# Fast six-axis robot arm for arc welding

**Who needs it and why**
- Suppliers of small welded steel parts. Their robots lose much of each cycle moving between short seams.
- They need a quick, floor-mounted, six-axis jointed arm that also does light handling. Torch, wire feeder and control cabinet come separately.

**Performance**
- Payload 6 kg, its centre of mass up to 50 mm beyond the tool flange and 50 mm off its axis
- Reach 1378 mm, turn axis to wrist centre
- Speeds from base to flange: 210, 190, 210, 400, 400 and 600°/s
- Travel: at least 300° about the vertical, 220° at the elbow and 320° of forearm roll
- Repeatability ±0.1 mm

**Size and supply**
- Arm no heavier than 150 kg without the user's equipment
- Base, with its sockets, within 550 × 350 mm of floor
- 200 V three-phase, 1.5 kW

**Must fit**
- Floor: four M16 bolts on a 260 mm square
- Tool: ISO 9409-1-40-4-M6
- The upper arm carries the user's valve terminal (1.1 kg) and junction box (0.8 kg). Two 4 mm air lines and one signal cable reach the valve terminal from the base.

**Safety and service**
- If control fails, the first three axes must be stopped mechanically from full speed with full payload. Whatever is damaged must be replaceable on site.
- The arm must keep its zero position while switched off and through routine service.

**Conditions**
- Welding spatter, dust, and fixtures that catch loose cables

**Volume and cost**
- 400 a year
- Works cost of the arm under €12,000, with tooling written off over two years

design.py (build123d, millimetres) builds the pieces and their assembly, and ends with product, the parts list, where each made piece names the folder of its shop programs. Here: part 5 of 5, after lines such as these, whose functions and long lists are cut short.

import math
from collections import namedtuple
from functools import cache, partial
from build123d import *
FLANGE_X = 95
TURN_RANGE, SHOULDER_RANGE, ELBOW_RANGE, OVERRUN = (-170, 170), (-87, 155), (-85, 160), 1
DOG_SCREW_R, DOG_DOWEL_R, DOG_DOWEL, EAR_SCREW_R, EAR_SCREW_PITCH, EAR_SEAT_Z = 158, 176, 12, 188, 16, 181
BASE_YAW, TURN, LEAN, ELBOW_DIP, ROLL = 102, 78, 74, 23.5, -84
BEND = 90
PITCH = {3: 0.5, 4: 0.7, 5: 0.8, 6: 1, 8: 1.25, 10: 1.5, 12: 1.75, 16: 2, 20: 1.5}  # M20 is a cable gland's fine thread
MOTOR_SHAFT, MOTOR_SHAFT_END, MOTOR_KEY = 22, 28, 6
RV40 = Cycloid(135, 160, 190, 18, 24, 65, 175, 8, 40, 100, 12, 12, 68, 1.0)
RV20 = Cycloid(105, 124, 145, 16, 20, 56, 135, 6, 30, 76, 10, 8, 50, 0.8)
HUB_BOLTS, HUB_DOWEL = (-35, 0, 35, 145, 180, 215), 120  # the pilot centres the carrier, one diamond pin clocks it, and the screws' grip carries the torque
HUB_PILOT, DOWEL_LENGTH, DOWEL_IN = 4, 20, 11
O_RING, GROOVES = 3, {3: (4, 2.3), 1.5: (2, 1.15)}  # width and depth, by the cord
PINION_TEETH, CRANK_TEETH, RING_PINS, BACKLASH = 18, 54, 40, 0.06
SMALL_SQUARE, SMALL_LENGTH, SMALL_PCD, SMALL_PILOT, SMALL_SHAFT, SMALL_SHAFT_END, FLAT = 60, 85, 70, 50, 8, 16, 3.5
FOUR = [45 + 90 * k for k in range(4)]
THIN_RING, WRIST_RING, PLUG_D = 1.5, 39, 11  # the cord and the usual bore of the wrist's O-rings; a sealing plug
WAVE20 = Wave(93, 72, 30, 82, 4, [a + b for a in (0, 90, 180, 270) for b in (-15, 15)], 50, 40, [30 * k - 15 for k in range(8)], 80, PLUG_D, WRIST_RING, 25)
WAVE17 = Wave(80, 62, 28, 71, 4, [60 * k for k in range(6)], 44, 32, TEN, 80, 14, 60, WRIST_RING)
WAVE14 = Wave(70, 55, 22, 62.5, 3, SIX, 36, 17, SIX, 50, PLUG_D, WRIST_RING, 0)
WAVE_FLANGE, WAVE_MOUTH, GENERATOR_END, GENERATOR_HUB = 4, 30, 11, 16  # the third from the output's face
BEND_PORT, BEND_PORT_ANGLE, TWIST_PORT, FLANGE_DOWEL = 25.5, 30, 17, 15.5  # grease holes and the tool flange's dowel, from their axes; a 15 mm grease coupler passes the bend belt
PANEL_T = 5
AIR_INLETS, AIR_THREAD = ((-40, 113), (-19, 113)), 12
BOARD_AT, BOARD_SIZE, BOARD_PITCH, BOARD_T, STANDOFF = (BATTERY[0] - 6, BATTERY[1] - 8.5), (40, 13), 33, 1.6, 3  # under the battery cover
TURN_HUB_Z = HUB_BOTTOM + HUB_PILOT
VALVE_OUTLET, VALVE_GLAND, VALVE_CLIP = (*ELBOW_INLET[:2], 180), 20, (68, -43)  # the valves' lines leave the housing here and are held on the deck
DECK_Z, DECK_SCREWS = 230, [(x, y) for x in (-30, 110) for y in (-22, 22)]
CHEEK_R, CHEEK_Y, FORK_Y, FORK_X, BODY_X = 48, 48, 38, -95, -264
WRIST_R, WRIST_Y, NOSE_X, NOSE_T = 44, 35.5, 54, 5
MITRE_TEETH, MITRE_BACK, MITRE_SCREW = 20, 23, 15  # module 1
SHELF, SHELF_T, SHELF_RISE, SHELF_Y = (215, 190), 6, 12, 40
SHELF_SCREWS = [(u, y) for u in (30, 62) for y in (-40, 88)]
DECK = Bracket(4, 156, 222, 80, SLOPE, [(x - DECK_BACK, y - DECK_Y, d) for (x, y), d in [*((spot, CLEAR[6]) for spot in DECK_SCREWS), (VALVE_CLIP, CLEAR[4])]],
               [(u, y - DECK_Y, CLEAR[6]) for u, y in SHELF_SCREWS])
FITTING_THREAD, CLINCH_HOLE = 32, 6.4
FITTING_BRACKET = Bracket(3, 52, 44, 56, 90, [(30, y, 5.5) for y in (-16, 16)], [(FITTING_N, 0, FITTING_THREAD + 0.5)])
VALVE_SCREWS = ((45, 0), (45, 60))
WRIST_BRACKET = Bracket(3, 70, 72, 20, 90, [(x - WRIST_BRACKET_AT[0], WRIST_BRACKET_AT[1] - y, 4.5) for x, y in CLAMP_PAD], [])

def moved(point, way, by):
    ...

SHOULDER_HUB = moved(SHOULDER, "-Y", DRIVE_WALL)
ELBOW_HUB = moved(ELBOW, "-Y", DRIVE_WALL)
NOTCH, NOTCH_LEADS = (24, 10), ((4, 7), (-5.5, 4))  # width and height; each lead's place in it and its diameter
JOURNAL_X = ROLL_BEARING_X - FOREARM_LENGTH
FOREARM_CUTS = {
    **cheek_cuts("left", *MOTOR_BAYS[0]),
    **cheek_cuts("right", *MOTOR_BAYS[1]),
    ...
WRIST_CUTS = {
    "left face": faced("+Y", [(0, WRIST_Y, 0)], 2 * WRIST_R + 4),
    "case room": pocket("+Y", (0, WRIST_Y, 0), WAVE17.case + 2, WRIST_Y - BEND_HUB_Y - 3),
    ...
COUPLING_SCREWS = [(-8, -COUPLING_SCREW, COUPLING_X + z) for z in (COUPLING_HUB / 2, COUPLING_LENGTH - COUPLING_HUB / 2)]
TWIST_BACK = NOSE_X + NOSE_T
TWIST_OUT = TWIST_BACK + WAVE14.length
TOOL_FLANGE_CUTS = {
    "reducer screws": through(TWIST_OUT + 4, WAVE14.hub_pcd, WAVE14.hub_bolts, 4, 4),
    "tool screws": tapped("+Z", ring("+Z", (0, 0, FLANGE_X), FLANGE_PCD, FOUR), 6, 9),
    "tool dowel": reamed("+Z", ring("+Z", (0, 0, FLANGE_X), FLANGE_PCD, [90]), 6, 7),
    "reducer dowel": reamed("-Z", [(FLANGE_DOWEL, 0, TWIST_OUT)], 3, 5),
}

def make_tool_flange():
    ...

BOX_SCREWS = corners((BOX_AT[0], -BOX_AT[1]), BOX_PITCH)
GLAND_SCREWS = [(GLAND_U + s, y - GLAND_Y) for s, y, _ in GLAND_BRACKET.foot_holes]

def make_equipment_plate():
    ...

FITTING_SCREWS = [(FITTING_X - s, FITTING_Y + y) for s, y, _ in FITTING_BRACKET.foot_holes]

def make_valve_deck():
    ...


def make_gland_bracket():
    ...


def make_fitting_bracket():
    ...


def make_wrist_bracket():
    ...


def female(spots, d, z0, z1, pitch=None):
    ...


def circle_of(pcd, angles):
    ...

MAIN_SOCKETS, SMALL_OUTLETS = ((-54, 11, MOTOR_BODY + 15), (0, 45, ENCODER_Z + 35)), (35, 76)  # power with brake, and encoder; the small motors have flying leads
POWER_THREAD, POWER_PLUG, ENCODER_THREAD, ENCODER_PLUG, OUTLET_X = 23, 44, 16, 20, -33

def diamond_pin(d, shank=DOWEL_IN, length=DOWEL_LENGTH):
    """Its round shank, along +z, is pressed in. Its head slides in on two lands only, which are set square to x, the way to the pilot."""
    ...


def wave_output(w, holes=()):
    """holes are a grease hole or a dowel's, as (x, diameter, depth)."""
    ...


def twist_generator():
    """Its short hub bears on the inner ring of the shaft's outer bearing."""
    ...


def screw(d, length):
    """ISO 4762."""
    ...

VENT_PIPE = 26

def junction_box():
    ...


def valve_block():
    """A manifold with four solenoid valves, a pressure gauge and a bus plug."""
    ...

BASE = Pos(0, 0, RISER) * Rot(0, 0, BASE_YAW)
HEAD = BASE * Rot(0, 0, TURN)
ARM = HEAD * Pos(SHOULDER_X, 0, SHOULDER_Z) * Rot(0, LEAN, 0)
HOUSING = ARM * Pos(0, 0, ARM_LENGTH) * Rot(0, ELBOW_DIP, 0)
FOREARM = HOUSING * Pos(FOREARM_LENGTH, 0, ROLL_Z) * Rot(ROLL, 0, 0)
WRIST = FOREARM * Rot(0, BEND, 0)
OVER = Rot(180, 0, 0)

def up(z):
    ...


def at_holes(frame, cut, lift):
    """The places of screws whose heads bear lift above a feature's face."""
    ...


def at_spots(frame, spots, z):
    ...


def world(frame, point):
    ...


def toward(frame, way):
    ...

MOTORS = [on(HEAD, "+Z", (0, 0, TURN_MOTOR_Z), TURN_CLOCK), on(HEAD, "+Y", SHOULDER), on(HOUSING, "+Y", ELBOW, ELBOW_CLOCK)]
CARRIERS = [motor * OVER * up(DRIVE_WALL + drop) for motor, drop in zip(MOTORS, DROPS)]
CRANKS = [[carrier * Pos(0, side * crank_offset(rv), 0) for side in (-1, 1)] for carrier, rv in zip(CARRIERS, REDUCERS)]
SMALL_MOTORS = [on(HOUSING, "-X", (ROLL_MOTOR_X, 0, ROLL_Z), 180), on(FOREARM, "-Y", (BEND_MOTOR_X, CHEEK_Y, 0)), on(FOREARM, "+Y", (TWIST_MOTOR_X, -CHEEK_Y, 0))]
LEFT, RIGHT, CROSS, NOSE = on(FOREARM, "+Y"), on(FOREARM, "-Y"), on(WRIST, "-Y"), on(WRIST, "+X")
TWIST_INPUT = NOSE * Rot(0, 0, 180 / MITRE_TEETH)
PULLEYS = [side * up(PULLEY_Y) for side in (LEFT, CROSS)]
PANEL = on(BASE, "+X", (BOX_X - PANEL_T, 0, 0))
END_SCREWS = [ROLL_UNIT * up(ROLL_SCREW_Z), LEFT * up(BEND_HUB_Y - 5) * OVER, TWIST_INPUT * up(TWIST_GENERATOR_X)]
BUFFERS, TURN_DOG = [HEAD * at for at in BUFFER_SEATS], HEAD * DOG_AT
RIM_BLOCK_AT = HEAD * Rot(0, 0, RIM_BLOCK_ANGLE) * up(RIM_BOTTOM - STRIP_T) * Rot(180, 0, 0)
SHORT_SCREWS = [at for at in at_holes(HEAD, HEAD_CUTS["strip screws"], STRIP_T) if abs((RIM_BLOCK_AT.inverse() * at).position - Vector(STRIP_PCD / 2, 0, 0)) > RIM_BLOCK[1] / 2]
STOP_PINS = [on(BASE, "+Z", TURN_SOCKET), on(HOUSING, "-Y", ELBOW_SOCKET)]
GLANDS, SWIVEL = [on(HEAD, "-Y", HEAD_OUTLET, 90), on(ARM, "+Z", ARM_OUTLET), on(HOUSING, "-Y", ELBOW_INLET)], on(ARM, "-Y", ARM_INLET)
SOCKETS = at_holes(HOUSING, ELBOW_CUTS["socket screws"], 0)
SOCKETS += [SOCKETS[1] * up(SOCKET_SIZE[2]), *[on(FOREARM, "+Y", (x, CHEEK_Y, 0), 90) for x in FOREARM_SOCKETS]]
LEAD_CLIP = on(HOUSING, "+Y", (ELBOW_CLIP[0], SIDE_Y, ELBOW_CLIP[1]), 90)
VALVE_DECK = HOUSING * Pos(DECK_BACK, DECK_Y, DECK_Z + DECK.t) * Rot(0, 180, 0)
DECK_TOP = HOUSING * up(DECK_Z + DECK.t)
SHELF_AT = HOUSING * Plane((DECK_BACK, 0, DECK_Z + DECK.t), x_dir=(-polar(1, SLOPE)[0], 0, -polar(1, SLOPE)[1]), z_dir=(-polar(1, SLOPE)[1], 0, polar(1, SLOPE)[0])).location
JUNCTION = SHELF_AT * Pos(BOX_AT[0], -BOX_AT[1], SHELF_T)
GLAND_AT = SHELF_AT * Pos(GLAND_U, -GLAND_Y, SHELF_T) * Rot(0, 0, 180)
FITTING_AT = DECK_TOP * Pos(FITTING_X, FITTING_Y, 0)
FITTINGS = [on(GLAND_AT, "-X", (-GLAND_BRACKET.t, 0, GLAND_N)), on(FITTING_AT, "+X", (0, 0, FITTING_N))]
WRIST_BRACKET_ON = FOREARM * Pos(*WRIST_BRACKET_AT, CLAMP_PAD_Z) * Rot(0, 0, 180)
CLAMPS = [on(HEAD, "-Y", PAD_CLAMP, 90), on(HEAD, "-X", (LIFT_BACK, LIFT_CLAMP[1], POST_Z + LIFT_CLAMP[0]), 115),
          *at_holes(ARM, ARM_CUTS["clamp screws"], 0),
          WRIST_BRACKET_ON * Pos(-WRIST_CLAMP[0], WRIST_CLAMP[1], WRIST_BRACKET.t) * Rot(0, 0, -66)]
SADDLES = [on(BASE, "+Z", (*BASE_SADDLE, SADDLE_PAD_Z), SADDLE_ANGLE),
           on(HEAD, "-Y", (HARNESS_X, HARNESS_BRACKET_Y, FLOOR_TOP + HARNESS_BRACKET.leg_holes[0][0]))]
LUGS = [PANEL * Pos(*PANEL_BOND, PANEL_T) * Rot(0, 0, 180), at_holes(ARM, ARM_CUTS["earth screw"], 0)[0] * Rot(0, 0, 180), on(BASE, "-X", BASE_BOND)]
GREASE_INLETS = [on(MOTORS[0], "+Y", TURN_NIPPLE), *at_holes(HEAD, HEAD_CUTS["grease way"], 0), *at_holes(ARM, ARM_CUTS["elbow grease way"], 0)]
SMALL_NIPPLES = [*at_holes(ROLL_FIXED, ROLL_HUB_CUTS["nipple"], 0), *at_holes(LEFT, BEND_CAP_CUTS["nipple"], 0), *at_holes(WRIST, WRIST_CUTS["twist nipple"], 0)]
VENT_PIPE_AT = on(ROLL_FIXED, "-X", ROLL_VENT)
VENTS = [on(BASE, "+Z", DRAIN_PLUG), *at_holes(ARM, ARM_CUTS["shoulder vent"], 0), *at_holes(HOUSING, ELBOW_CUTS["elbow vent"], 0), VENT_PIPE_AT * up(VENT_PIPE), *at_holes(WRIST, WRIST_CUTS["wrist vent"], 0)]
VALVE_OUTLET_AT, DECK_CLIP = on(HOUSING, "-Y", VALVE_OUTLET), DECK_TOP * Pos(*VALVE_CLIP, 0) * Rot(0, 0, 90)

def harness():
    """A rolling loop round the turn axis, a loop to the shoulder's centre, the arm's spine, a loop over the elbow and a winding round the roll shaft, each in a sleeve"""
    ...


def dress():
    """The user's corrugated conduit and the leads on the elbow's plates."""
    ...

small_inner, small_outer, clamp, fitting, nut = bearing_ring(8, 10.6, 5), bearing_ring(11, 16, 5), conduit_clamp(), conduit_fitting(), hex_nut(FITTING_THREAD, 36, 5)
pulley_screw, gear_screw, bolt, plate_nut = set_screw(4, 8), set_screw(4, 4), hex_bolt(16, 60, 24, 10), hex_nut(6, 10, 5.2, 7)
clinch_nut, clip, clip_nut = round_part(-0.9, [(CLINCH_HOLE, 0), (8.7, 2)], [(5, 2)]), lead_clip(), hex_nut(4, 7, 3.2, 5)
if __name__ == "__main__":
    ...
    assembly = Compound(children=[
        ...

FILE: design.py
        NOSE * up(TWIST_BACK) * wave_output(WAVE14, [(FLANGE_DOWEL, 3, 4)]),  # Twist reducer output-1
        TWIST_INPUT * up(TWIST_BACK) * twist_generator(),  # Twist wave generator-1
        NOSE * Pos(FLANGE_DOWEL, 0, TWIST_OUT) * OVER * diamond_pin(3, 4, 8),  # Flange dowel-1
        *[at * screw(3, 16) for at in at_holes(WRIST, WRIST_CUTS["twist reducer screws"], NOSE_T + WAVE_FLANGE)],  # Twist reducer screw
        NOSE * make_tool_flange(),  # Tool flange-1
        *[at * screw(4, 10) for at in at_holes(NOSE, TOOL_FLANGE_CUTS["reducer screws"], 0)],  # Tool flange screw
        VALVE_DECK * make_valve_deck(),  # Valve deck-1
        *[at * screw(6, 14) for at in at_spots(DECK_TOP, DECK_SCREWS, 0)],  # Deck screw
        SHELF_AT * make_equipment_plate(),  # Equipment plate-1
        *[at * screw(6, 20) for at in at_spots(SHELF_AT, [(u, -y) for u, y in SHELF_SCREWS], SHELF_T)],  # Equipment plate screw
        *[at * OVER * plate_nut for at in at_spots(SHELF_AT, [(u, -y) for u, y in SHELF_SCREWS], -DECK.t)],  # Equipment plate nut
        JUNCTION * junction_box(),  # Junction box-1
        DECK_TOP * valve_block(),  # Valve block-1
        *[at * screw(5, 16) for at in at_spots(DECK_TOP, VALVE_SCREWS, 8)],  # Valve screw
        GLAND_AT * make_gland_bracket(),  # Gland bracket-1
        FITTING_AT * make_fitting_bracket(),  # Fitting bracket-1
        *[at * screw(5, 8) for at in at_spots(SHELF_AT, BOX_SCREWS + GLAND_SCREWS, SHELF_T + 3)],  # Bracket screw
        *[at * screw(5, 10) for at in at_spots(DECK_TOP, FITTING_SCREWS, FITTING_BRACKET.t)],  # Fitting bracket screw
        *[at * OVER * clinch_nut for at in (*at_spots(DECK_TOP, [*FITTING_SCREWS, *VALVE_SCREWS], -DECK.t), CLAMPS[4] * up(-WRIST_BRACKET.t))],  # Clinch nut
        *[at * fitting for at in FITTINGS],  # Conduit fitting
        *[at * up(-8) * nut for at in FITTINGS],  # Lock nut
        WRIST_BRACKET_ON * make_wrist_bracket(),  # Wrist bracket-1
        *[at * screw(4, 10) for at in at_holes(FOREARM, FOREARM_CUTS["clamp screws"], WRIST_BRACKET.t)],  # Wrist bracket screw
        *[at * clamp for at in CLAMPS],  # Conduit clamp
        *[at * up(3) * screw(5, 10) for at in CLAMPS],  # Clamp screw
    ])

    def some(name, first, last=None):
        """Copies first to last of a piece."""
        return [f"{name}-{k}" for k in range(first, (last or first) + 1)]

    def one(*names):
        return [f"{name}-1" for name in names]

    def put(copies, frame, way, travel=400):
        return {"put": copies, "from": toward(frame, way), "travel": travel}

    def first(*copies):
        return {"put": list(copies)}

    def group(name, *inside):
        return {"group": name, "steps": list(inside)}

    def made(name, material, finish):
        return {name: {"folder": name.lower().replace(" ", "_"), "material": material, "finish": finish}}

    def unit(name, finish, grams, material="steel", **more):
        return {"bought": name, "finish": finish, "material": material, "grams": grams, **more}

    def male(d, length, pitch=None):
        return [{"male": True, "d": d, "pitch": pitch or PITCH[d], "from": [0, 0, 0], "to": [0, 0, -length]}]

    def socket(at, way, d):
        return [{"male": True, "d": d, "pitch": 1, "from": list(at), "to": list(moved(at, way, 4))}]

    def main_motor(k):
        return [f"Main {part}-{k}" for part in ("stator", "rotor", "brake", "encoder")]

    def small_motor(k):
        return [f"Small {part}-{k}" for part in ("stator", "rotor", "brake", "encoder")]

    def fixed_motor(size, k):
        return [f"{size} {part}-{k}" for part in ("stator", "brake", "encoder")]

    def wave(name):
        return one(f"{name} reducer case", f"{name} reducer output", f"{name} wave generator")

    def bearing(k):
        return [f"Shaft bearing inner-{k}", f"Shaft bearing outer-{k}"]

    def main_plugs(k):
        return [f"Main plug-{k}", f"Main encoder plug-{k}"]

    def connector(k):
        return [f"Small {part}-{k}" for part in ("socket", "plug", "encoder plug")]

    def screwed_gland(k):
        return (one("Harness gland") if k == 1 else some("Slim harness gland", k - 1)) + some("Gland screw", 2 * k - 1, 2 * k)

    def hinge(name, parent, body, frame, way, span=None, at=(0, 0, 0), **more):
        return {"name": name, "type": "hinge", "on": parent, "moves": body, "at": world(frame, at), "axis": toward(frame, way), **({"range": span} if span else {}), **more}

    GREY, BASE_GREY, BLACK, CAST = "#b4b7ba paint", "#8f969e paint", "black paint", "aluminium A356"
    LARGE = "AC servomotor 200 V 1.5 kW, 4.8 N m, 5000 rpm, 150 frame, with 24 V brake and 17-bit absolute encoder"
    SMALL = "AC servomotor 200 V 100 W, 0.318 N m, 6000 rpm, flat 60 frame, with 24 V brake, 17-bit absolute encoder and flying leads"
    CYCLOID40, CYCLOID20 = "cycloidal reducer size 40, 120:1, 412 N m, with main bearings and output seal", "cycloidal reducer size 20, 120:1, 167 N m, with main bearings and output seal"
    POWER_CONNECTOR = "modular bulkhead connector, 12 poles 400 V 40 A, 20 poles 400 V 10 A and earth"
    SMALL_CONNECTOR = "latching wire-to-wire connector set, keyed: 6 poles 300 V 5 A for power, earth and brake, and 6 smaller poles 50 V for the encoder"
    SWIVEL_NAME = "split swivel gland for a 26 mm guard sleeve: its ring grips the sleeve and turns freely in the flange"
    LAMP_NAME, ROLLER = "signal lamp 24 V 1 W, M16", "crossed roller bearing RB7013, 70 x 100 x 13"
    # Screws in the drives and links, and all set screws, go in with thread locker; nipples and vent plugs with sealant
    SCREWS = {"Connector plate screw": "M5x12", "Connector screw": "M4x10", "Earth screw": "M4x6", "Panel screw": "M3x8", "Board screw": "M3x8", "Strip screw": "M5x12", "Hood screw": "M5x16",
              "Ear screw": "M6x25", "Lifting bracket screw": "M10x25", "Motor screw": "M10x30", "Pinion screw": "M6x45", "Main case screw": "M8x40", "Main carrier screw": "M12x30",
              "Elbow case screw": "M6x30", "Elbow carrier screw": "M10x30", "Buffer screw": "M12x25", "Gland screw": "M5x16", "Long elbow cover screw": "M5x30", "Elbow cover screw": "M5x16",
              "Lid screw": "M4x10", "Roll motor screw": "M4x16", "Roll reducer screw": "M4x30", "Roll hub screw": "M4x12", "Roll shaft screw": "M5x20", "Collar screw": "M5x16",
              "Forearm cover screw": "M4x16", "Wrist motor screw": "M4x10", "Motor plate screw": "M4x10", "Bend hub screw": "M4x12", "Cap screw": "M4x14", "Cross sleeve screw": "M4x12",
              "Twist reducer screw": "M3x16", "Tool flange screw": "M4x10", "Deck screw": "M6x14", "Equipment plate screw": "M6x20", "Valve screw": "M5x16", "Bracket screw": "M5x8",
              "Wrist bracket screw": "M4x10", "Clamp screw": "M5x10", "Fitting bracket screw": "M5x10", "Harness clamp screw": "M4x10", "Long harness clamp screw": "M4x12", "Harness bracket screw": "M5x12",
              "Coupling screw": "M6x20", "Dog screw": "M10x25", "Tray screw": "M4x10", "Turn pinion screw": "M6x60", "Turn carrier screw": "M12x45",
              "Rim block screw": "M5x25", "End screw": "M4x8", "Socket screw": "M3x20", "Long socket screw": "M3x30"}
    PLATED = ("Connector plate screw", "Connector screw", "Earth screw", "Panel screw", "Ear screw", "Hood screw", "Forearm cover screw", "Elbow cover screw", "Long elbow cover screw", "Collar screw", "Bracket screw",
              "Fitting bracket screw")

    pieces = {
        **made("Base", "cast iron", BASE_GREY),
        **made("Motor base", "ductile iron", GREY),
        **{k: v for name in ("Turning head", "Hood", "Lower arm", "Elbow housing", "Elbow cover", "Forearm", "Forearm cover", "Wrist body") for k, v in made(name, CAST, GREY).items()},
        **{k: v for name in ("Roll motor flange", "Bend cap", "Cheek cap", "Pulley") for k, v in made(name, "aluminium 6061-T6", "aluminium").items()},
        **{k: v for name in ("Roll collar", "Rim block") for k, v in made(name, "aluminium 6061-T6", GREY).items()},
        **{k: v for name in ("Turn pinion", "Main pinion", "Elbow pinion") for k, v in made(name, "case-hardening steel 16MnCr5", "steel").items()},
        **{k: v for name in ("Roll hub", "Roll shaft", "Bend shaft", "Bend spacer", "Cross shaft", "Twist shaft", "Cross sleeve", "Twist sleeve", "Tool flange") for k, v in made(name, "steel C45", "blackened steel").items()},
        **made("Seal sleeve", "steel C45", "steel"),
        **{k: v for name in ("Turn stop pin", "Elbow stop pin") for k, v in made(name, "structural steel S355", "blackened steel").items()},
        **made("Turn dog", "steel C45", "blackened steel"),
        **made("Connector plate", "mild steel S235", "#a8935a paint"),
        **made("Motor plate", "mild steel S235", "zinc steel"),
        **made("Rear lid", "aluminium 5052-H32", GREY),
        **made("Lifting bracket", "mild steel S235", "#e8b410 paint"),
        **made("Valve deck", "aluminium 5052-H32", BLACK),
        **{k: v for name in ("Equipment plate", "Gland bracket", "Fitting bracket", "Wrist bracket", "Harness bracket") for k, v in made(name, "aluminium 5052-H32", "aluminium").items()},
        **made("Cam strip", "ABS", "#b5412f plastic"),
        **{k: v for name in ("Battery cover", "Harness tray") for k, v in made(name, "PA12", "black plastic").items()},
        **made("Lead drum", "PA6", "black plastic"),
        **{k: v for name in ("Elbow cover gasket", "Lid gasket", "Forearm gasket") for k, v in made(name, "rubber NBR", "black rubber").items()},
        **made("Battery board", "FR4", "green plastic"),
        "Main stator": unit(LARGE, BLACK, 4700, threads=socket(MAIN_SOCKETS[0], "+Y", POWER_THREAD)),
        "Main rotor": unit(LARGE, "steel", 1900, threads=female([(0, 0)], 6, -MOTOR_SHAFT_END, 18 - MOTOR_SHAFT_END)),
        "Main brake": unit(LARGE, "steel", 1100),
        "Main encoder": unit(LARGE, BLACK, 400, "aluminium", threads=socket(MAIN_SOCKETS[1], "+Y", ENCODER_THREAD)),
        "Small stator": unit(SMALL, BLACK, 420, threads=female(circle_of(SMALL_PCD, FOUR), 4, 0, 10)),
        "Small rotor": unit(SMALL, "steel", 130, threads=female([(0, 0)], 4, -SMALL_SHAFT_END, 9 - SMALL_SHAFT_END)),
        "Small brake": unit(SMALL, BLACK, 220),
        "Small encoder": unit(SMALL, "black plastic", 50, "plastic"),
        **{f"{name} reducer {part}": unit(kind, "steel", grams, **more) for name, kind, rv, masses in (("Main", CYCLOID40, RV40, (3700, 5000, 300)), ("Elbow", CYCLOID20, RV20, (1900, 2450, 175)))
           for part, grams, more in zip(("case", "carrier", "crank"), masses, ({}, {"threads": female(circle_of(rv.hub_pcd, HUB_BOLTS), rv.hub_bolt, 0, 22)}, {}))},
        **{f"{name} {part}": unit(f"strain wave reducer unit size {size}, {w.ratio}:1, with sealed crossed roller output bearing", "steel", grams, **more)
           for name, size, w, masses in (("Roll", 20, WAVE20, (380, 270, 150)), ("Bend", 17, WAVE17, (250, 170, 80)), ("Twist", 14, WAVE14, (170, 115, 30)))
           for part, grams, more in zip(("reducer case", "reducer output", "wave generator"), masses, ({}, {"threads": female(circle_of(w.hub_pcd, w.hub_bolts), 4, w.length, w.length - 8)}, {}))},
        "Mitre gear": unit("mitre gear module 1, 20 teeth, bore 8, hardened", "blackened steel", 16, threads=[{"male": False, "d": 4, "pitch": PITCH[4], "from": [8, 0, MITRE_SCREW], "to": [FLAT, 0, MITRE_SCREW]}]),
        "Bend belt": unit("toothed belt HTD 375-5M-9", "black rubber", 14, "rubber"),
        "Roll coupling": unit("double disc coupling 56 x 60 with clamp hubs, bores 22, 30 N m rated and 60 N m peak, takes 1 mm along and 0.3 mm across", "aluminium", 310, "aluminium",
                              threads=[{"male": False, "d": 6, "pitch": PITCH[6], "from": [0.75, y, z], "to": [16, y, z]} for _, y, z in COUPLING_SCREWS]),
        "Twist belt": unit("toothed belt HTD 525-5M-9", "black rubber", 19, "rubber"),
        "Roll bearing inner": unit(ROLLER, "steel", 160),
        "Roll bearing outer": unit(ROLLER, "steel", 190),
        # All seven ball bearings have contact seals on both sides (2RS), which keep their own grease in and the spatter out
        **{f"Cheek bearing {side}": {"bought": "BEARING 6805"} for side in ("inner", "outer")},
        **{f"Shaft bearing {side}": {"bought": "BEARING 688"} for side in ("inner", "outer")},
        "Pinion seal": unit("radial shaft seal 35 x 50 x 7 NBR", "black rubber", 12, "rubber NBR"),
        "Roll seal": unit("radial shaft seal 75 x 90 x 8 NBR", "black rubber", 28, "rubber NBR"),
        "Generator seal": unit("radial shaft seal 16 x 24 x 5 NBR", "black rubber", 2, "rubber NBR"),
        "Bend shaft seal": unit("radial shaft seal 8 x 12 x 3 NBR", "black rubber", 0.4, "rubber NBR"),
        "Cross shaft seal": unit("radial shaft seal 10 x 14 x 3 NBR", "black rubber", 0.5, "rubber NBR"),
        "Snap ring": unit("snap ring SB16, without lugs, for a 16 mm bore", "blackened steel", 0.6, "spring steel", flexible=True),
        "Sealing plug": unit("sealing plug for an 11 mm bore, 4 long, NBR", "black rubber", 0.5, "rubber NBR"),
        "Wrist O-ring": {"bought": f"ORING {WRIST_RING}x{THIN_RING}"},
        "Roll hub O-ring": {"bought": f"ORING {WAVE20.hub_ring}x{THIN_RING}"},
        "Bend cap O-ring": {"bought": f"ORING {WAVE17.case_ring}x{THIN_RING}"},
        "Wave washer": unit("wave washer for 16 mm ball bearings, 12 x 15.8 x 0.2", "steel", 0.13, "spring steel", flexible=True),
        "End washer": unit("hardened washer 4.3 x 10 x 1", "steel", 0.5),
        "Main carrier washer": {"bought": "ISO7089 M12"},  # these and the elbow's are of the hard grade, 300 HV
        "Elbow carrier washer": {"bought": "ISO7089 M10"},
        "Rear buffer": unit("profile bumper 62 x 54, stroke 25, 420 J in an emergency stop, for M12", "black rubber", 97, "TPE"),
        "Front buffer": unit("profile bumper 54 x 47, stroke 22, 330 J in an emergency stop, for M12", "black rubber", 64, "TPE"),
        "Turn stop sleeve": unit("urethane sleeve 24 x 28 x 20, 90 Shore A", "black rubber", 4, "rubber"),
        "Elbow stop sleeve": unit("urethane sleeve 18 x 24 x 20, 90 Shore A", "black rubber", 5, "rubber"),
        "Dog dowel": {"bought": f"ISO2338 {DOG_DOWEL}x30"},
        "Drum liner": unit("self-adhesive polyester slide film 0.5 x 141, cut to length", "white plastic", 67, "PET", flexible=True),
        "Pedestal liner": unit("self-adhesive polyester slide film 0.5 x 92, cut to length", "white plastic", 24, "PET", flexible=True),
        "Earth washer": unit("toothed lock washer DIN 6798 A 4.3", "zinc steel", 0.15),
        "Swivel gland": unit(SWIVEL_NAME, "black plastic", 18, "plastic"),
        "Swivel ring": unit(SWIVEL_NAME, "black plastic", 11, "plastic"),
        "Main O-ring": {"bought": f"ORING {RV40.case - 5}x{O_RING}"},
        "Elbow O-ring": {"bought": f"ORING {RV20.case - 5}x{O_RING}"},
        "Main face O-ring": {"bought": f"ORING {RV40.face_ring}x{O_RING}"},
        "Elbow face O-ring": {"bought": f"ORING {RV20.face_ring}x{O_RING}"},
        "Main dowel": unit(f"diamond locating pin {RV40.dowel} x {DOWEL_LENGTH}, shank m6, head f7, hardened", "steel", 15),
        "Elbow dowel": unit(f"diamond locating pin {RV20.dowel} x {DOWEL_LENGTH}, shank m6, head f7, hardened", "steel", 7),
        "Vent plug": {"bought": "ISO4026 M6x6"},
        "Duct plug": {"bought": "ISO4026 M10x10"},
        "Drain plug": {"bought": "ISO4017 M8x10", "finish": "zinc steel"},
        "Vent pipe": unit("grease line extension M6, 26 long", "zinc steel", 9, threads=male(6, 6) + female([(0, 0)], 6, VENT_PIPE, VENT_PIPE - 8)),
        "Flange dowel": unit("diamond locating pin 3 x 8, shank m6, head f7, hardened", "steel", 0.4),
        "Small nipple": unit("grease nipple DIN 71412 A M6, short thread", "zinc steel", 3, threads=male(6, 4)),
        "Angled nipple": unit("grease nipple DIN 71412 C M6, 90 degrees", "zinc steel", 7, threads=male(6, 5)),
        "Grease nipple": unit("grease nipple DIN 71412 A M8", "zinc steel", 5, threads=male(8, 5.5)),

        "Air inlet": unit("push-in bulkhead union M12 x 1, for 4 mm tube at both ends", "chrome", 18, "brass", threads=male(AIR_THREAD, 13, 1)),
        "Air inlet nut": unit("lock nut M12 x 1", "chrome", 1.4, "brass", threads=female([(0, 0)], AIR_THREAD, 3, 0, 1)),
        "Power connector": unit(POWER_CONNECTOR, "aluminium", 130, "aluminium"),
        "Power insert": unit(POWER_CONNECTOR, "#d8d2bc plastic", 50, "plastic"),
        "Encoder connector": unit("heavy-duty bulkhead connector, 40 poles, 50 V 5 A", "aluminium", 100, "aluminium"),
        "Encoder insert": unit("heavy-duty bulkhead connector, 40 poles, 50 V 5 A", "#d8d2bc plastic", 35, "plastic"),
        "User connector": unit("round flange connector, shell size 20, 17 poles", "#3a3d3c paint", 45, "aluminium"),
        "Backup cell": unit("lithium primary cell ER14505 3.6 V, AA size, with lead and plug", "#5a3c8c plastic", 17),
        "Lead grommet": unit("cable bush for an 11 mm hole", "black rubber", 0.6, "rubber"),
        "Standoff": {"bought": f"STANDOFF M3x{PANEL_T + STANDOFF}"},
        "Lamp body": unit(LAMP_NAME, "light grey plastic", 35, "plastic", threads=male(16, 12)),
        "Lamp ring": unit(LAMP_NAME, "black plastic", 6, "plastic"),
        "Lamp lens": unit(LAMP_NAME, "white plastic", 4, "plastic"),
        "Grommet": unit("slit cable bush for a 36 mm hole in a 12 mm wall", "black rubber", 8, "rubber"),
        "Lead bush": unit("slit cable bush for a 15 mm hole", "black rubber", 2, "rubber"),
        "Notch grommet": unit(f"slit cable grommet for a {NOTCH[0]} x {NOTCH[1]} notch, for a 7 mm and a 4 mm lead", "black rubber", 4, "rubber NBR"),
        "Vent pipe bush": unit("rubber sleeve 8 x 10 x 8", "black rubber", 0.3, "rubber NBR"),
        "Valve gland": unit("cable gland M20 x 1.5 with an insert for three 4 mm lines", "black plastic", 11, "plastic", threads=male(VALVE_GLAND, 9)),
        "Harness gland": unit("split flange gland for a 26 mm guard sleeve, with strain relief", "black plastic", 22, "plastic"),
        "Slim harness gland": unit("split flange gland for an 18 mm guard sleeve, with strain relief", "black plastic", 26, "plastic"),
        "Junction box": unit("junction box 160 x 110 x 110 with terminals, IP66", "#a9adb1 paint", 800, "aluminium"),
        "Valve block": unit("pneumatic valve terminal, four 24 V valves, with gauge", "#d9dad6 plastic", 1100, "aluminium"),
        "Conduit fitting": unit("straight fitting for corrugated conduit NW29, M32", "#3c3d3f plastic", 30, "plastic", threads=male(FITTING_THREAD, 10, 1.5)),
        "Lock nut": unit("lock nut M32 x 1.5", "chrome", 15, "brass", threads=female([(0, 0)], FITTING_THREAD, 5, 0, 1.5)),
        "Conduit clamp": unit("conduit holder NW29 with lid", "black plastic", 20, "plastic"),
        "Anchor bolt": {"bought": "ISO4017 M16x60", "finish": "zinc steel"},
        "Anchor washer": {"bought": "ISO7089 M16"},
        "Equipment plate nut": {"bought": "ISO7040 M6"},
        "Harness clamp nut": {"bought": "ISO10511 M4"},
        "Clinch nut": {"bought": "CLINCH M5"},
        "Earth lug": unit("ring terminal M4 for 1.5 mm2, tinned", "zinc steel", 1, "copper"),
        "Cell clip": unit("self-adhesive clip for an AA cell", "black plastic", 1, "plastic", flexible=True),
        "Main plug": unit("keyed round power plug M23, 3 poles and earth 630 V 30 A, 4 poles 250 V 7 A", "#3a3d3c paint", 70, "aluminium", threads=female([(0, 0)], POWER_THREAD, 0, 6, 1)),
        "Main encoder plug": unit("keyed round signal plug M16, 8 poles 60 V 3 A", "#3a3d3c paint", 25, "aluminium", threads=female([(0, 0)], ENCODER_THREAD, 0, 6, 1)),
        "Small socket": unit(SMALL_CONNECTOR, "white plastic", 7, "plastic"),
        "Small plug": unit(SMALL_CONNECTOR, "white plastic", 3, "plastic"),
        "Small encoder plug": unit(SMALL_CONNECTOR, "black plastic", 2, "plastic"),
        "Lead clip": unit("cable saddle for an 11 mm bundle, with strap", "black plastic", 1, "plastic"),
        "Harness clamp": unit("cable saddle for a flat bundle 30 x 14, with strap", "black plastic", 6, "plastic"),
        "Pulley set screw": {"bought": "ISO4026 M4x8"},
        "Gear set screw": {"bought": "ISO4026 M4x4"},
        **{name: {"bought": f"ISO4762 {size}", **({"finish": "zinc steel"} if name in PLATED else {})} for name, size in SCREWS.items()},
    }

    bodies = {
        "base": one("Base"),
        "head": one("Turning head", "Motor base", "Hood", "Lifting bracket", "Grease nipple") + some("Cam strip", 1, 5) + some("Strip screw", 1, len(SHORT_SCREWS)) + some("Hood screw", 1, 2) + some("Ear screw", 1, 2)
        + some("Lifting bracket screw", 1, 2) + fixed_motor("Main", 1) + fixed_motor("Main", 2) + some("Motor screw", 1, 8) + some("Pinion seal", 1, 2) + some("Main reducer carrier", 1, 2)
        + some("Turn carrier screw", 1, 6) + some("Main carrier screw", 1, 6) + some("Main carrier washer", 1, 6) + some("Conduit clamp", 1, 2) + some("Clamp screw", 1, 2) + main_plugs(1) + main_plugs(2) + ["Grommet-1", "Harness clamp-2"]
        + one("Angled nipple", "Harness bracket", "Long harness clamp screw", "Harness clamp nut") + some("Harness bracket screw", 1, 2) + some("Main dowel", 1, 2) + some("Main face O-ring", 1, 3)
        + one("Rim block", "Turn dog", "Dog screw", "Dog dowel") + some("Rim block screw", 1, 2) + one("Rear buffer", "Front buffer") + some("Buffer screw", 1, 2) + screwed_gland(1),
        "arm": one("Lower arm", "Elbow reducer case", "Elbow O-ring") + ["Main reducer case-2", "Main O-ring-2"] + some("Main case screw", 17, 32) + some("Elbow case screw", 1, 16)
        + some("Conduit clamp", 3, 4) + some("Clamp screw", 3, 4) + screwed_gland(2) + one("Swivel gland", "Swivel ring") + some("Gland screw", 7, 8)
        + ["Grease nipple-3", "Vent plug-1", "Earth lug-2", "Earth washer-2", "Earth screw-3"],
        "elbow housing": one("Elbow housing", "Elbow cover", "Elbow cover gasket", "Notch grommet", "Long elbow cover screw", "Rear lid", "Lid gasket", "Valve gland", "Vent pipe bush",
                             "Lamp body", "Lamp ring", "Lamp lens", "Elbow reducer carrier", "Roll motor flange", "Roll reducer case",
                             "Roll bearing outer", "Roll collar", "Roll seal", "Valve deck", "Equipment plate", "Junction box", "Valve block", "Gland bracket", "Fitting bracket",
                             "Generator seal", "Wrist O-ring", "Vent pipe", "Lead clip", "Socket screw", "Long socket screw", "Elbow face O-ring")
        + ["Grease nipple-2", "Pinion seal-3", "Harness clamp screw-2", "Lead clip-2", "Long harness clamp screw-2", "Harness clamp nut-2"] + main_plugs(3) + connector(1) + connector(2) + connector(3) + fixed_motor("Main", 3) + fixed_motor("Small", 1) + some("Motor screw", 9, 12)
        + some("Elbow carrier screw", 1, 6) + some("Elbow carrier washer", 1, 6) + one("Elbow stop pin", "Elbow stop sleeve") + screwed_gland(3)
        + some("Elbow cover screw", 1, 2) + some("Lid screw", 1, 6) + some("Roll motor screw", 1, 4) + some("Roll reducer screw", 1, 8) + some("Collar screw", 1, 8) + some("Deck screw", 1, 4)
        + some("Equipment plate screw", 1, 4) + some("Equipment plate nut", 1, 4) + some("Valve screw", 1, 2) + some("Bracket screw", 1, 6) + some("Conduit fitting", 1, 2) + some("Lock nut", 1, 2)
        + some("Fitting bracket screw", 1, 2) + some("Clinch nut", 1, 4) + one("Elbow dowel") + some("Vent plug", 2, 3),
        "forearm": one("Forearm", "Roll reducer output", "Roll hub", "Roll coupling", "Lead drum", "Roll hub O-ring", "Sealing plug", "Small nipple", "Roll shaft", "Lead bush", "Roll bearing inner", "Seal sleeve", "Bend belt", "Twist belt",
                       "Bend reducer case", "Bend cap", "Bend shaft seal", "Bend cap O-ring", "Wave washer", "Cheek cap", "Cheek bearing outer", "Wrist bracket")
        + ["Shaft bearing outer-2", "Conduit clamp-5", "Clamp screw-5", "Clinch nut-5", "Small nipple-2"] + connector(4) + connector(5) + some("Socket screw", 2, 3)
        + some("Roll hub screw", 1, 8) + some("Coupling screw", 1, 2) + some("Roll shaft screw", 1, 6) + some("Forearm gasket", 1, 2) + some("Forearm cover", 1, 2) + some("Forearm cover screw", 1, 12)
        + some("Motor plate", 1, 2) + some("Wrist motor screw", 1, 8) + some("Motor plate screw", 1, 8) + fixed_motor("Small", 2) + fixed_motor("Small", 3) + some("Cap screw", 1, 12) + some("Wrist bracket screw", 1, 2),
        "wrist": one("Wrist body", "Bend reducer output", "Shaft bearing outer", "Cheek bearing inner", "Cross sleeve", "Cross shaft seal", "Twist sleeve", "Twist reducer case") + some("Bend hub screw", 1, 10) + some("Snap ring", 1, 2)
        + some("Shaft bearing outer", 3, 6) + some("Cross sleeve screw", 1, 4) + some("Twist reducer screw", 1, 6) + some("Wave washer", 2, 3) + some("Wrist O-ring", 2, 5) + ["Small nipple-3", "Vent plug-4"],
        "flange": one("Tool flange", "Twist reducer output", "Flange dowel") + ["Sealing plug-2"] + some("Tool flange screw", 1, 6),
        "turn rotor": ["Main rotor-1", "Turn pinion-1", "Turn pinion screw-1"],
        "shoulder rotor": ["Main rotor-2", "Main pinion-1", "Pinion screw-1"],
        "elbow rotor": ["Main rotor-3", "Elbow pinion-1", "Pinion screw-2"],
        "roll rotor": one("Small rotor", "Roll wave generator", "End washer", "End screw"),
        "bend rotor": ["Small rotor-2", "Pulley-3", "Pulley set screw-1"],
        "twist rotor": ["Small rotor-3", "Pulley-4", "Pulley set screw-2"],
        "bend input": one("Bend shaft", "Bend wave generator", "Bend spacer") + some("Shaft bearing inner", 1, 2) + ["Pulley-1", "Pulley set screw-3", "End washer-2", "End screw-2"],
        "cross shaft": one("Cross shaft", "Mitre gear", "Gear set screw") + some("Shaft bearing inner", 3, 4) + ["Pulley-2", "Pulley set screw-4"],
        "twist input": one("Twist shaft", "Twist wave generator") + ["Mitre gear-2", "Gear set screw-2", "End washer-3", "End screw-3"] + some("Shaft bearing inner", 5, 6),
    }

    # The controller ends each range; past it a pin or a bumper stops each main axis
    joints = [
        hinge("turn", "base", "head", BASE, "+Z", [end - TURN for end in TURN_RANGE], (0, 0, TURN_HUB_Z - 30)),
        hinge("shoulder", "head", "arm", ARM, "+Y", [end - LEAN for end in SHOULDER_RANGE], (0, SHOULDER_HUB[1] - 30, 0)),
        hinge("elbow", "arm", "elbow housing", HOUSING, "-Y", [end + ELBOW_DIP for end in ELBOW_RANGE], (0, ELBOW_HUB[1] - 26, 0)),
        hinge("roll", "elbow housing", "forearm", FOREARM, "+X", [-180 - ROLL, 180 - ROLL], (JOURNAL_X + 6, 0, 0)),
        hinge("bend", "forearm", "wrist", WRIST, "+Y", [-135 - BEND, 135 - BEND]),
        hinge("twist", "wrist", "flange", WRIST, "+X", [-360, 360], (TWIST_OUT - 8, 0, 0)),
        hinge("roll rotor", "elbow housing", "roll rotor", SMALL_MOTORS[0], "-Z"),
        hinge("bend input", "forearm", "bend input", LEFT, "+Z", at=(0, 0, CHEEK_Y)),
        hinge("bend rotor", "forearm", "bend rotor", SMALL_MOTORS[1], "-Z"),
        hinge("twist input", "wrist", "twist input", NOSE, "+Z", at=(0, 0, 40)),
        hinge("cross shaft", "wrist", "cross shaft", CROSS, "+Z", at=(0, 0, 35)),
        hinge("twist rotor", "forearm", "twist rotor", SMALL_MOTORS[2], "-Z"),
    ]
    stops = [{"joint": joint["name"], "at": end + side * OVERRUN, "between": [buffer_name, dog]}
             for joint, buffers, dog in zip(joints, (one("Turn stop sleeve") * 2, one("Rear buffer", "Front buffer"), one("Elbow stop sleeve") * 2), one("Turn dog", "Lower arm", "Lower arm"))
             for end, side, buffer_name in zip(joint["range"], (-1, 1), buffers)]
    couples = [
        {"follows": "roll rotor", "drive": "roll", "ratio": -WAVE20.ratio, "between": one("Roll wave generator", "Roll reducer output"), "unit": True},
        {"follows": "bend input", "drive": "bend", "ratio": -WAVE17.ratio, "between": one("Bend wave generator", "Bend reducer output"), "unit": True},
        {"follows": "bend rotor", "drive": "bend input", "between": ["Pulley-3", "Pulley-1"], "belt": "Bend belt-1"},
        {"follows": "twist input", "drive": "twist", "ratio": -WAVE14.ratio, "between": one("Twist wave generator", "Twist reducer output"), "unit": True},
        {"follows": "cross shaft", "drive": "twist input", "ratio": -1, "between": ["Mitre gear-1", "Mitre gear-2"]},
        # The cross shaft lies on the bend axis, so bending turns the twist rotor too, one to one, and the controller makes up for it
        {"follows": "twist rotor", "drive": "cross shaft", "between": ["Pulley-4", "Pulley-2"], "belt": "Twist belt-1"},
    ]
    # In each cycloidal reducer the case turns a fortieth of the cranks, against the carrier and in their sense
    for k, (axis, carrier, cranks, gear, output, sense) in enumerate((
            ("turn", "head", some("Main reducer crank", 1, 2), "Turn pinion-1", "Main reducer carrier-1", -1),
            ("shoulder", "head", some("Main reducer crank", 3, 4), "Main pinion-1", "Main reducer case-2", 1),
            ("elbow", "elbow housing", some("Elbow reducer crank", 1, 2), "Elbow pinion-1", "Elbow reducer carrier-1", 1))):
        joints.append(hinge(f"{axis} rotor", carrier, f"{axis} rotor", MOTORS[k], "+Z"))
        for n, (crank, frame) in enumerate(zip(cranks, CRANKS[k]), 1):
            bodies[f"{axis} crank {n}"] = [crank]
            joints.append(hinge(f"{axis} crank {n}", carrier, f"{axis} crank {n}", frame, "-Z", at=(0, 0, 30)))
        couples += [{"follows": f"{axis} crank 1", "drive": axis, "ratio": sense * RING_PINS, "between": [cranks[0], output], "unit": True},
                    {"follows": f"{axis} rotor", "drive": f"{axis} crank 1", "ratio": -CRANK_TEETH / PINION_TEETH, "between": [gear, cranks[0]]},
                    {"follows": f"{axis} crank 2", "drive": f"{axis} rotor", "ratio": -PINION_TEETH / CRANK_TEETH, "between": [cranks[1], gear]}]

    joins = [[a, b, "press"] for a, b in [
        ("Pinion seal-1", "Motor base-1"), ("Pinion seal-2", "Turning head-1"), ("Pinion seal-3", "Elbow housing-1"), ("Roll seal-1", "Roll collar-1"), ("Generator seal-1", "Roll motor flange-1"),
        ("Bend shaft seal-1", "Bend cap-1"), ("Cross shaft seal-1", "Cross sleeve-1"), ("Vent pipe bush-1", "Elbow housing-1"),
        ("Sealing plug-1", "Roll hub-1"), ("Sealing plug-2", "Twist reducer output-1"), ("Flange dowel-1", "Twist reducer output-1"),
        ("Roll bearing inner-1", "Forearm-1"), ("Seal sleeve-1", "Forearm-1"), ("Cheek bearing inner-1", "Cross sleeve-1"),
        *zip(some("Main dowel", 1, 2), some("Main reducer carrier", 1, 2)), ("Elbow dowel-1", "Elbow reducer carrier-1"),
        *zip(some("Clinch nut", 1, 5), ["Valve deck-1"] * 4 + ["Wrist bracket-1"]),
        ("Turn stop sleeve-1", "Turn stop pin-1"), ("Elbow stop sleeve-1", "Elbow stop pin-1"), ("Dog dowel-1", "Turn dog-1"), ("Lead bush-1", "Roll shaft-1"), ("Lead grommet-1", "Connector plate-1"),
        *[(post, "Connector plate-1") for post in some("Standoff", 1, 2)],
        *zip(some("Shaft bearing inner", 2, 6), ["Bend shaft-1"] + ["Cross shaft-1"] * 2 + ["Twist shaft-1"] * 2)]]
    joins += [["Grommet-1", "Turning head-1", "snap"], ["Roll coupling-1", "Roll hub-1", "clamp"], ["Roll coupling-1", "Roll shaft-1", "clamp"], ["Cell clip-1", "Connector plate-1", "glue"], ["Cell clip-1", "Backup cell-1", "clamp"]]
    joins += [[a, b, "glue"] for a, b in (one("Turn stop pin", "Base"), one("Elbow stop pin", "Elbow housing"), one("Drum liner", "Base"), one("Pedestal liner", "Base"))]

    def motor_group(k, gear, gear_screw):
        return group(f"motor {k}", first(*main_motor(k)), put([gear], MOTORS[k - 1], "-Z", 60), put([gear_screw], MOTORS[k - 1], "-Z", 75))

    def screwed_on(copies, screws, at, travel=40):
        return [put(copies, at, "+Z", travel), put(screws, at, "+Z", travel)]

    def buffer_on(k):
        return screwed_on(one(("Rear buffer", "Front buffer")[k - 1]), some("Buffer screw", k), BUFFERS[k - 1], 55)

    def stop_pin_in(name, at):
        return [put(one(f"{name} stop pin"), at, "+Z", 70), put(one(f"{name} stop sleeve"), at, "+Z", 30)]

    def earthed(k, travel):
        return [put(some(name, n), LUGS[k - 1], "+Z", travel) for name, n in (("Earth lug", k), ("Earth washer", k), ("Earth screw", k + 1))]

    def end_screw(k, travel):
        return screwed_on(some("End washer", k), some("End screw", k), END_SCREWS[k - 1], travel)

    def small_shaft(name, sleeve_name, k, frame, gear_at):
        """The inner bearing is pressed on the shaft, which then slides into its sleeve and is shut in by the snap ring; the outer one is pressed on by its inner ring."""
        return group(name.lower(), first(sleeve_name), group(f"{name.lower()} with bearing", first(f"{name}-1"), put(bearing(2 * k + 1), frame, "-Z", 30)), put([f"@{name.lower()} with bearing"], frame, "-Z", 70),
                     put(some("Snap ring", k), frame, "-Z", 30), put(some("Wave washer", k + 1), frame, "+Z", 30), put(bearing(2 * k + 2), frame, "+Z", 30), put(some("Mitre gear", k), frame, "-Z", 30), put(some("Gear set screw", k), gear_at, "+X", 50))

    def reducer_group(k, name, n, ring_name):
        parts = [f"{name} reducer case-{n}", f"{name} reducer carrier-{n}"] + some(f"{name} reducer crank", 2 * n - 1, 2 * n)
        return group(f"reducer {k}", first(*parts), {"put": [ring_name], "in_place": "opened"}, put(some(f"{name} dowel", n), CARRIERS[k - 1], "-Z", 30))

    def wrist_motor(k, side):
        return [group(f"wrist motor {k}", first(*small_motor(k + 1)), put(some("Motor plate", k), side, "+Z", 40), put(some("Wrist motor screw", 4 * k - 3, 4 * k), side, "+Z", 40)),
                put([f"@wrist motor {k}"], side, "+Z", 130), put(some("Motor plate screw", 4 * k - 3, 4 * k), side, "+Z", 40),
                put(some("Pulley", k), side, "+Z", 40), put(some("Pulley set screw", k + 2), PULLEYS[k - 1], "+X", 70),
                put(one(("Bend belt", "Twist belt")[k - 1]), side, "+Z", 40), put(some("Pulley", k + 2), side, "+Z", 40),
                {"put": some("Pulley set screw", k), "path": [toward(side, (30, 0, 0)), toward(side, (0, 0, 30))]}]

    # The main harness goes in with the links, each gland, bush and saddle closing round it; the forearm's own leads go in with the roll shaft. All are plugged in last, before the covers go on
    order = [
        first("Base-1"), put(some("Anchor washer", 1, 4), BASE, "+Z", 200), put(some("Anchor bolt", 1, 4), BASE, "+Z", 250),
        {"put": ["Drum liner-1"], "in_place": "wound"}, {"put": ["Pedestal liner-1"], "in_place": "wound"}, *stop_pin_in("Turn", STOP_PINS[0]), *earthed(3, 40),
        *screwed_on(["Harness clamp-1"], ["Harness clamp screw-1"], BASE, 170), *screwed_on(["Harness tray-1"], some("Tray screw", 1, 3), BASE, 70), put(["Duct plug-1"], BASE, "-X", 90), put(["Drain plug-1"], BASE, "+Z", 40),
        reducer_group(1, "Main", 1, "Main O-ring-1"), put(["@reducer 1"], BASE, "+Z", 120), put(some("Main case screw", 1, 16), BASE, "+Z", 100),
        group("head", first("Turning head-1"), put(["Grommet-1"], HEAD, "+Z", 100), put(["Main face O-ring-1"], HEAD, "-Z", 20), put(["Main face O-ring-2"], HEAD, "-Y", 60),
              put(some("Cam strip", 1, 5), HEAD, "-Z", 40), put(some("Strip screw", 1, len(SHORT_SCREWS)), HEAD, "-Z", 40),
              *screwed_on(["Rim block-1"], some("Rim block screw", 1, 2), RIM_BLOCK_AT), *buffer_on(1), *buffer_on(2),
              group("dog", first("Turn dog-1"), put(["Dog dowel-1"], HEAD, "+Z", 30)), *screwed_on(["@dog"], ["Dog screw-1"], TURN_DOG), put(some("Ear screw", 1, 2), HEAD, "+Z", 40)),
        put(["@head"], HEAD, "+Z", 100),
        group("motor base", first("Motor base-1"), put(["Pinion seal-1"], HEAD, "+Z", 30), put(["Main face O-ring-3"], HEAD, "-Z", 20), put(["Angled nipple-1"], MOTORS[0], "+Y", 20)),
        {"put": ["@motor base"], "path": [toward(HEAD, (0, 0, 70)), toward(HEAD, (-16, 0, 0)), toward(HEAD, (0, 0, 400))]},
        put(some("Turn carrier screw", 1, 6), HEAD, "+Z", 450),
        motor_group(1, "Turn pinion-1", "Turn pinion screw-1"),
        {"put": ["@motor 1"], "path": [toward(HEAD, (0, 0, 85)), toward(HEAD, (-16, 0, 0)), toward(HEAD, (0, 0, 420))]},
        put(some("Motor screw", 1, 4), HEAD, "+Z", 450), {"put": main_plugs(1), "path": [toward(MOTORS[0], (0, 8, 0)), toward(HEAD, (0, 0, 300))]},
        group("harness bracket", first("Harness bracket-1"), put(["Harness clamp-2"], SADDLES[1], "+Z", 20), put(["Long harness clamp screw-1"], SADDLES[1], "+Z", 50), put(["Harness clamp nut-1"], SADDLES[1], "-Z", 20)),
        put(["@harness bracket"], HEAD, "+Z", 100), put(some("Harness bracket screw", 1, 2), HEAD, "+Z", 100),
        group("lower arm", first("Lower arm-1"), put(["Grease nipple-3", "Vent plug-1"], ARM, "-Y", 100), *earthed(2, 80),
              reducer_group(2, "Main", 2, "Main O-ring-2"), put(["@reducer 2"], ARM, "+Y", 100), put(some("Main case screw", 17, 32), ARM, "+Y", 100),
              reducer_group(3, "Elbow", 1, "Elbow O-ring-1"), put(["@reducer 3"], ARM, "+Y", 100), put(some("Elbow case screw", 1, 16), ARM, "+Y", 100)),
        put(["@lower arm"], ARM, "-Y", 200),
        *screwed_on(some("Main carrier washer", 1, 6), some("Main carrier screw", 1, 6), MOTORS[1], 260), put(["Pinion seal-2"], HEAD, "+Y", 260),
        motor_group(2, "Main pinion-1", "Pinion screw-1"), put(["@motor 2"], HEAD, "+Y", 300), put(some("Motor screw", 5, 8), HEAD, "+Y", 260), put(main_plugs(2), MOTORS[1], "+Y", 20),
        group("elbow housing", first("Elbow housing-1"), put(["Elbow face O-ring-1"], HOUSING, "-Y", 50), put(["Vent plug-2"], HOUSING, "-Z", 50), *stop_pin_in("Elbow", STOP_PINS[1])),
        put(["@elbow housing"], HOUSING, "+Y", 120), *screwed_on(some("Elbow carrier washer", 1, 6), some("Elbow carrier screw", 1, 6), MOTORS[2], 150), put(["Pinion seal-3"], HOUSING, "+Y", 150),
        motor_group(3, "Elbow pinion-1", "Pinion screw-2"), put(["@motor 3"], HOUSING, "+Y", 200), put(some("Motor screw", 9, 12), HOUSING, "+Y", 200), put(main_plugs(3), MOTORS[2], "+Y", 20),
        group("roll drive", first("Roll motor flange-1"), put(["Generator seal-1"], HOUSING, "-X", 20), put(small_motor(1), HOUSING, "-X", 40), put(some("Roll motor screw", 1, 4), HOUSING, "+X", 40),
              group("roll reducer", first(*wave("Roll")), put(["Wrist O-ring-1"], HOUSING, "-X", 20), put(["Roll hub O-ring-1"], HOUSING, "+X", 20)), put(["@roll reducer"], HOUSING, "+X", 50), *end_screw(1, 50),
              group("roll hub", first("Roll hub-1"), put(["Sealing plug-1"], HOUSING, "+X", 50)), put(["@roll hub"], HOUSING, "+X", 40), put(some("Roll hub screw", 1, 8), HOUSING, "+X", 70),
              put(["Small nipple-1"], SMALL_NIPPLES[0], "+Z", 20)),
        put(["@roll drive"], HOUSING, "-X", 200), put(some("Roll reducer screw", 1, 8), HOUSING, "-X", 200),
        put(["Vent pipe bush-1"], VENT_PIPE_AT, "+Z", 40), *screwed_on(["Vent pipe-1"], ["Vent plug-3"], VENT_PIPE_AT), put(["Valve gland-1"], VALVE_OUTLET_AT, "+Z", 40),
        group("forearm", first("Forearm-1"), put(["Seal sleeve-1"], FOREARM, "-X", 40),
              group("collar", first("Roll collar-1"), put(["Roll seal-1"], FOREARM, "+X", 30)), put(["@collar"], FOREARM, "-X", 60),
              put(one("Roll bearing inner", "Roll bearing outer"), FOREARM, "-X", 40), put(["Roll shaft-1"], FOREARM, "-X", 40), put(some("Roll shaft screw", 1, 6), FOREARM, "-X", 180),
              put(["Lead bush-1"], FOREARM, "-X", 130), put(["Lead drum-1"], FOREARM, "-X", 130), put(["Roll coupling-1"], FOREARM, "-X", 70),
              put(["Coupling screw-2"], HOUSING, "-Y", 60),
              group("wrist body", first("Wrist body-1"), put(bearing(1), WRIST, "+Y", 40), put(["Small nipple-3", "Vent plug-4"], WRIST, "+Z", 20), put(["Wrist O-ring-3"], NOSE, "+Z", 20)), put(["@wrist body"], FOREARM, "+X", 130),
              group("bend reducer", first(*wave("Bend")), put(["Bend spacer-1", "Wrist O-ring-2"], LEFT, "-Z", 20), put(["Bend cap O-ring-1"], LEFT, "+Z", 20)),
              put(["@bend reducer"], LEFT, "+Z", 60), put(some("Bend hub screw", 1, 10), RIGHT, "+Z", 100),
              group("bend shaft", first("Bend shaft-1"), put(bearing(2), LEFT, "+Z", 30)), put(["@bend shaft"], LEFT, "+Z", 70), *end_screw(2, 100),
              group("bend cap", first("Bend cap-1"), put(["Bend shaft seal-1"], LEFT, "-Z", 20)), *screwed_on(["Wave washer-1"], ["@bend cap"], LEFT), put(some("Cap screw", 1, 6) + ["Small nipple-2"], LEFT, "+Z", 40),
              small_shaft("Twist shaft", "Twist sleeve-1", 2, NOSE, TWIST_INPUT), put(["@twist shaft"], NOSE, "+Z", 80),
              group("twist reducer", first(*wave("Twist")), put(["Wrist O-ring-4"], NOSE, "-Z", 20), put(["Flange dowel-1"], NOSE, "+Z", 20)),
              put(["@twist reducer"], NOSE, "+Z", 40), put(some("Twist reducer screw", 1, 6), NOSE, "+Z", 60), *end_screw(3, 40), put(["Sealing plug-2"], NOSE, "+Z", 20),
              *screwed_on(["Tool flange-1"], some("Tool flange screw", 1, 6), NOSE),
              group("cross sleeve", first("Cross sleeve-1"), put(["Cross shaft seal-1"], CROSS, "-Z", 30), {"put": ["Wrist O-ring-5"], "in_place": "opened"}),
              small_shaft("Cross shaft", "@cross sleeve", 1, CROSS, CROSS), put(["@cross shaft"], CROSS, "+Z", 80), put(some("Cross sleeve screw", 1, 4), CROSS, "+Z", 60),
              put(one("Cheek bearing inner", "Cheek bearing outer"), RIGHT, "+Z", 30), *screwed_on(["Cheek cap-1"], some("Cap screw", 7, 12), RIGHT),
              *wrist_motor(1, LEFT), *wrist_motor(2, RIGHT), *[step for k in (4, 5) for step in screwed_on(connector(k), some("Socket screw", k - 2), LEFT)]),
        put(["@forearm"], FOREARM, "+X", 180), put(some("Collar screw", 3, 8), FOREARM, "+X", 30),
        {"put": some("Collar screw", 1, 2), "path": [toward(HOUSING, (25, 0, 0)), toward(HOUSING, (0, 300, 0))]}, put(["Coupling screw-1"], HOUSING, "-Y", 100),
        *[step for k, at in enumerate(GLANDS, 1) for step in screwed_on(screwed_gland(k)[:1], screwed_gland(k)[1:], at, 25)],
        *screwed_on(one("Swivel gland", "Swivel ring"), some("Gland screw", 7, 8), SWIVEL, 25),
        *screwed_on(connector(1), ["Socket screw-1"], SOCKETS[0]), put(connector(2), SOCKETS[1], "+Z", 40), *screwed_on(connector(3), ["Long socket screw-1"], SOCKETS[2]),
        *screwed_on(["Lead clip-1"], ["Harness clamp screw-2"], LEAD_CLIP),
        *[step for k, side in enumerate((LEFT, RIGHT), 1) for step in (put(some("Forearm gasket", k), side, "+Z", 40), *screwed_on(some("Forearm cover", k), some("Forearm cover screw", 6 * k - 5, 6 * k), side))],
        group("connector plate", first("Connector plate-1"), put(some("Standoff", 1, 2) + one("Lead grommet"), PANEL, "+Z", 30), *earthed(1, 30),
              put(one("Power connector", "Power insert"), PANEL, "-Z", 40), put(one("Encoder connector", "Encoder insert"), PANEL, "-Z", 40),
              put(one("User connector", "Earth screw", "Cell clip", "Battery board") + some("Air inlet", 1, 2), PANEL, "-Z", 50), put(some("Air inlet nut", 1, 2), PANEL, "+Z", 30),
              put(some("Connector screw", 1, 4) + some("Board screw", 1, 2) + ["Backup cell-1"], PANEL, "-Z", 50), put(["Battery cover-1"], PANEL, "-Z", 40), put(some("Panel screw", 1, 8), PANEL, "-Z", 50)),
        put(["@connector plate"], PANEL, "-Z", 60), put(some("Connector plate screw", 1, 4), PANEL, "-Z", 60),
        put(["Hood-1"], HEAD, "-X", 120), put(some("Hood screw", 1, 2), HEAD, "+Z", 300),
        put(["Elbow cover gasket-1"], HOUSING, "+Y", 120), group("elbow cover", first("Elbow cover-1"), put(["Notch grommet-1"], HOUSING, "-Y", 30)),
        put(["@elbow cover"], HOUSING, "+Y", 120), put(one("Long elbow cover screw") + some("Elbow cover screw", 1, 2) + ["Grease nipple-2"], HOUSING, "+Y", 120),
        put(one("Lamp body", "Lamp ring", "Lamp lens"), HOUSING, "+Y", 120), put(["Grease nipple-1"], HEAD, "+Z", 80),
        put(["Lid gasket-1"], HOUSING, "-X", 40), put(["Rear lid-1"], HOUSING, "-X", 40), put(some("Lid screw", 1, 6), HOUSING, "-X", 40),
        group("deck", first("Valve deck-1"), put(some("Clinch nut", 1, 4), DECK_TOP, "-Z", 15),
              *screwed_on(["Lead clip-2"], ["Long harness clamp screw-2"], DECK_CLIP), put(["Harness clamp nut-2"], DECK_CLIP, "-Z", 15),
              put(["Equipment plate-1"], SHELF_AT, "+Z", 40), put(some("Equipment plate screw", 1, 4), SHELF_AT, "+Z", 40), put(some("Equipment plate nut", 1, 4), SHELF_AT, "-Z", 15)),
        put(["@deck"], DECK_TOP, "+Z", 260), put(some("Deck screw", 1, 4), DECK_TOP, "+Z", 40),
        put(one("Junction box", "Gland bracket"), SHELF_AT, "+Z", 140), put(some("Bracket screw", 1, 6), SHELF_AT, "+Z", 140),
        put(one("Valve block", "Fitting bracket"), DECK_TOP, "+Z", 140), put(some("Fitting bracket screw", 1, 2) + some("Valve screw", 1, 2), DECK_TOP, "+Z", 140),
        *[step for k, at in enumerate(FITTINGS, 1) for step in (put(some("Conduit fitting", k), at, "+Z", 60), put(some("Lock nut", k), at, "-Z", 20))],
        group("wrist bracket", first("Wrist bracket-1"), put(["Clinch nut-5"], FOREARM, "-Z", 15)), put(["@wrist bracket"], FOREARM, "+Z", 40), put(some("Wrist bracket screw", 1, 2), FOREARM, "+Z", 40),
        put(["Lifting bracket-1"], HEAD, "+Z", 250), put(some("Lifting bracket screw", 1, 2), HEAD, "+Z", 250),
        *[step for k, at in enumerate(CLAMPS, 1) for step in screwed_on(some("Conduit clamp", k), some("Clamp screw", k), at, 80)],
    ]

    def pose(turn, shoulder, elbow, roll, bend, twist, seconds):
        """A move to these angles from the upright zero."""
        return {"move": {"turn": turn - TURN, "shoulder": shoulder - LEAN, "elbow": elbow + ELBOW_DIP, "roll": roll - ROLL, "bend": bend - BEND, "twist": twist}, "seconds": seconds}

    product = {
        "name": "Six-axis welding robot arm, 6 kg, 1378 mm reach",
        "yearly": 400,
        "pieces": pieces,
        "bodies": bodies,
        "joins": joins,
        "joints": joints,
        "stops": stops,
        "couples": couples,
        # Motor torque x ratio x efficiency, or the reducer's rating where that is less: there the amplifier limits the motor's current
        "drives": [
            {"joint": "turn", "by": ["Main stator-1", "Main rotor-1"], "rated": 412, "peak": 1029, "speed": 210, "brake": True},
            {"joint": "shoulder", "by": ["Main stator-2", "Main rotor-2"], "rated": 412, "peak": 1029, "speed": 190, "brake": True},
            {"joint": "elbow", "by": ["Main stator-3", "Main rotor-3"], "rated": 167, "peak": 412, "speed": 210, "brake": True},
            {"joint": "roll", "by": ["Small stator-1", "Small rotor-1"], "rated": 18, "peak": 53, "speed": 400, "brake": True},
            {"joint": "bend", "by": ["Small stator-2", "Small rotor-2"], "rated": 17, "peak": 37, "speed": 400, "brake": True},
            {"joint": "twist", "by": ["Small stator-3", "Small rotor-3"], "rated": 7, "peak": 23, "speed": 600, "brake": True, "with": "bend"},
        ],
        "tools": [{"on": "Tool flange-1", "at": world(WRIST, (FLANGE_X, 0, 0)), "payload_kg": 6}],
        "carries": [{"on": ["Tool flange-1"], "newtons": 59}],
        # Supply, from the controller's cabinet where no other source is named; its stop buttons open two contactors and drop the brakes:
        #   servo power, 3 x 200 V from six amplifiers, which trip on overcurrent, by the power connector: turn, shoulder and elbow 9 A rated and 28 A peak for
        #     under a second, on 40 A poles, a 7 mm bundle of thin-wall wires (4 x 2.5 mm2 and a brake pair) and a 30 A plug; roll, bend and twist 0.9 A and 2.8 A,
        #     on 10 A poles, a 4 mm bundle and 5 A connectors, at which the forearm's leads are also parted under the elbow cover
        #   brakes, 24 V from the brake relays, in the same bundles: 3 x 0.45 A and 3 x 0.3 A
        #   servo-on lamp, 24 V 0.04 A, by the power connector and the 3 mm cable
        #   encoders, 5 V 6 x 0.15 A and serial data, by the encoder connector and six 4 mm shielded cables
        #   encoder backup, 3.6 V 0.1 mA, from the cell through the battery board to the encoder connector
        #   valves, 24 V 4 x 0.04 A, by the round connector and the grey 4 mm cable; their air by the two inlets and the blue tubes
        #   tool signals, 24 V 0.5 A, from the user's panel through the conduit and the junction box
        #   earth, from the power connector's earth pole to the lugs on the connector plate, on the base and in the lower arm, each on a bare seat under a toothed washer,
        #     and in each motor's bundle to its frame and link; the screw outside the plate takes the user's earth lead
        "cables": harness() + dress(),
        "order": order,
        "show": [pose(60, 15, 0, 0, 70, 0, 1.4), pose(20, 42, -8, 0, 45, -90, 1.0), {**pose(-25, 46, 0, 25, 48, 0, 1.6), "steady": True}, pose(-25, 40, -12, -40, 60, 300, 1.2),
                 pose(-110, -15, 35, 110, -50, 0, 1.5), pose(0, 0, 0, 0, 0, 0, 1.2)],
        "stands": False,
        "mounted": ["Base-1"] + some("Anchor bolt", 1, 4),
        "spec": {"grams": 130000, "volts": 200, "watts": 1500, "mates": [["Base-1", "holes 260"], ["Tool flange-1", "PCD 40"]],
                 "loads": [{"joint": "shoulder", "newton_metres": 1029}, {"joint": "elbow", "newton_metres": 412}],
                 # Grease, from behind each nipple through its reducer to the vent, whose plug is out while it is pumped
                 "flows": [{"of": "grease", "bar": 0.3, "in": world(inlet, behind), "out": world(vent, (0, 0, -12)), "bore": 3}
                           for inlets, vents, behind in ((GREASE_INLETS, VENTS, (0, 0, -12)), (SMALL_NIPPLES, VENTS[3:] + VENTS[4:], (-1, 0, -6))) for inlet, vent in zip(inlets, vents)]},
    }
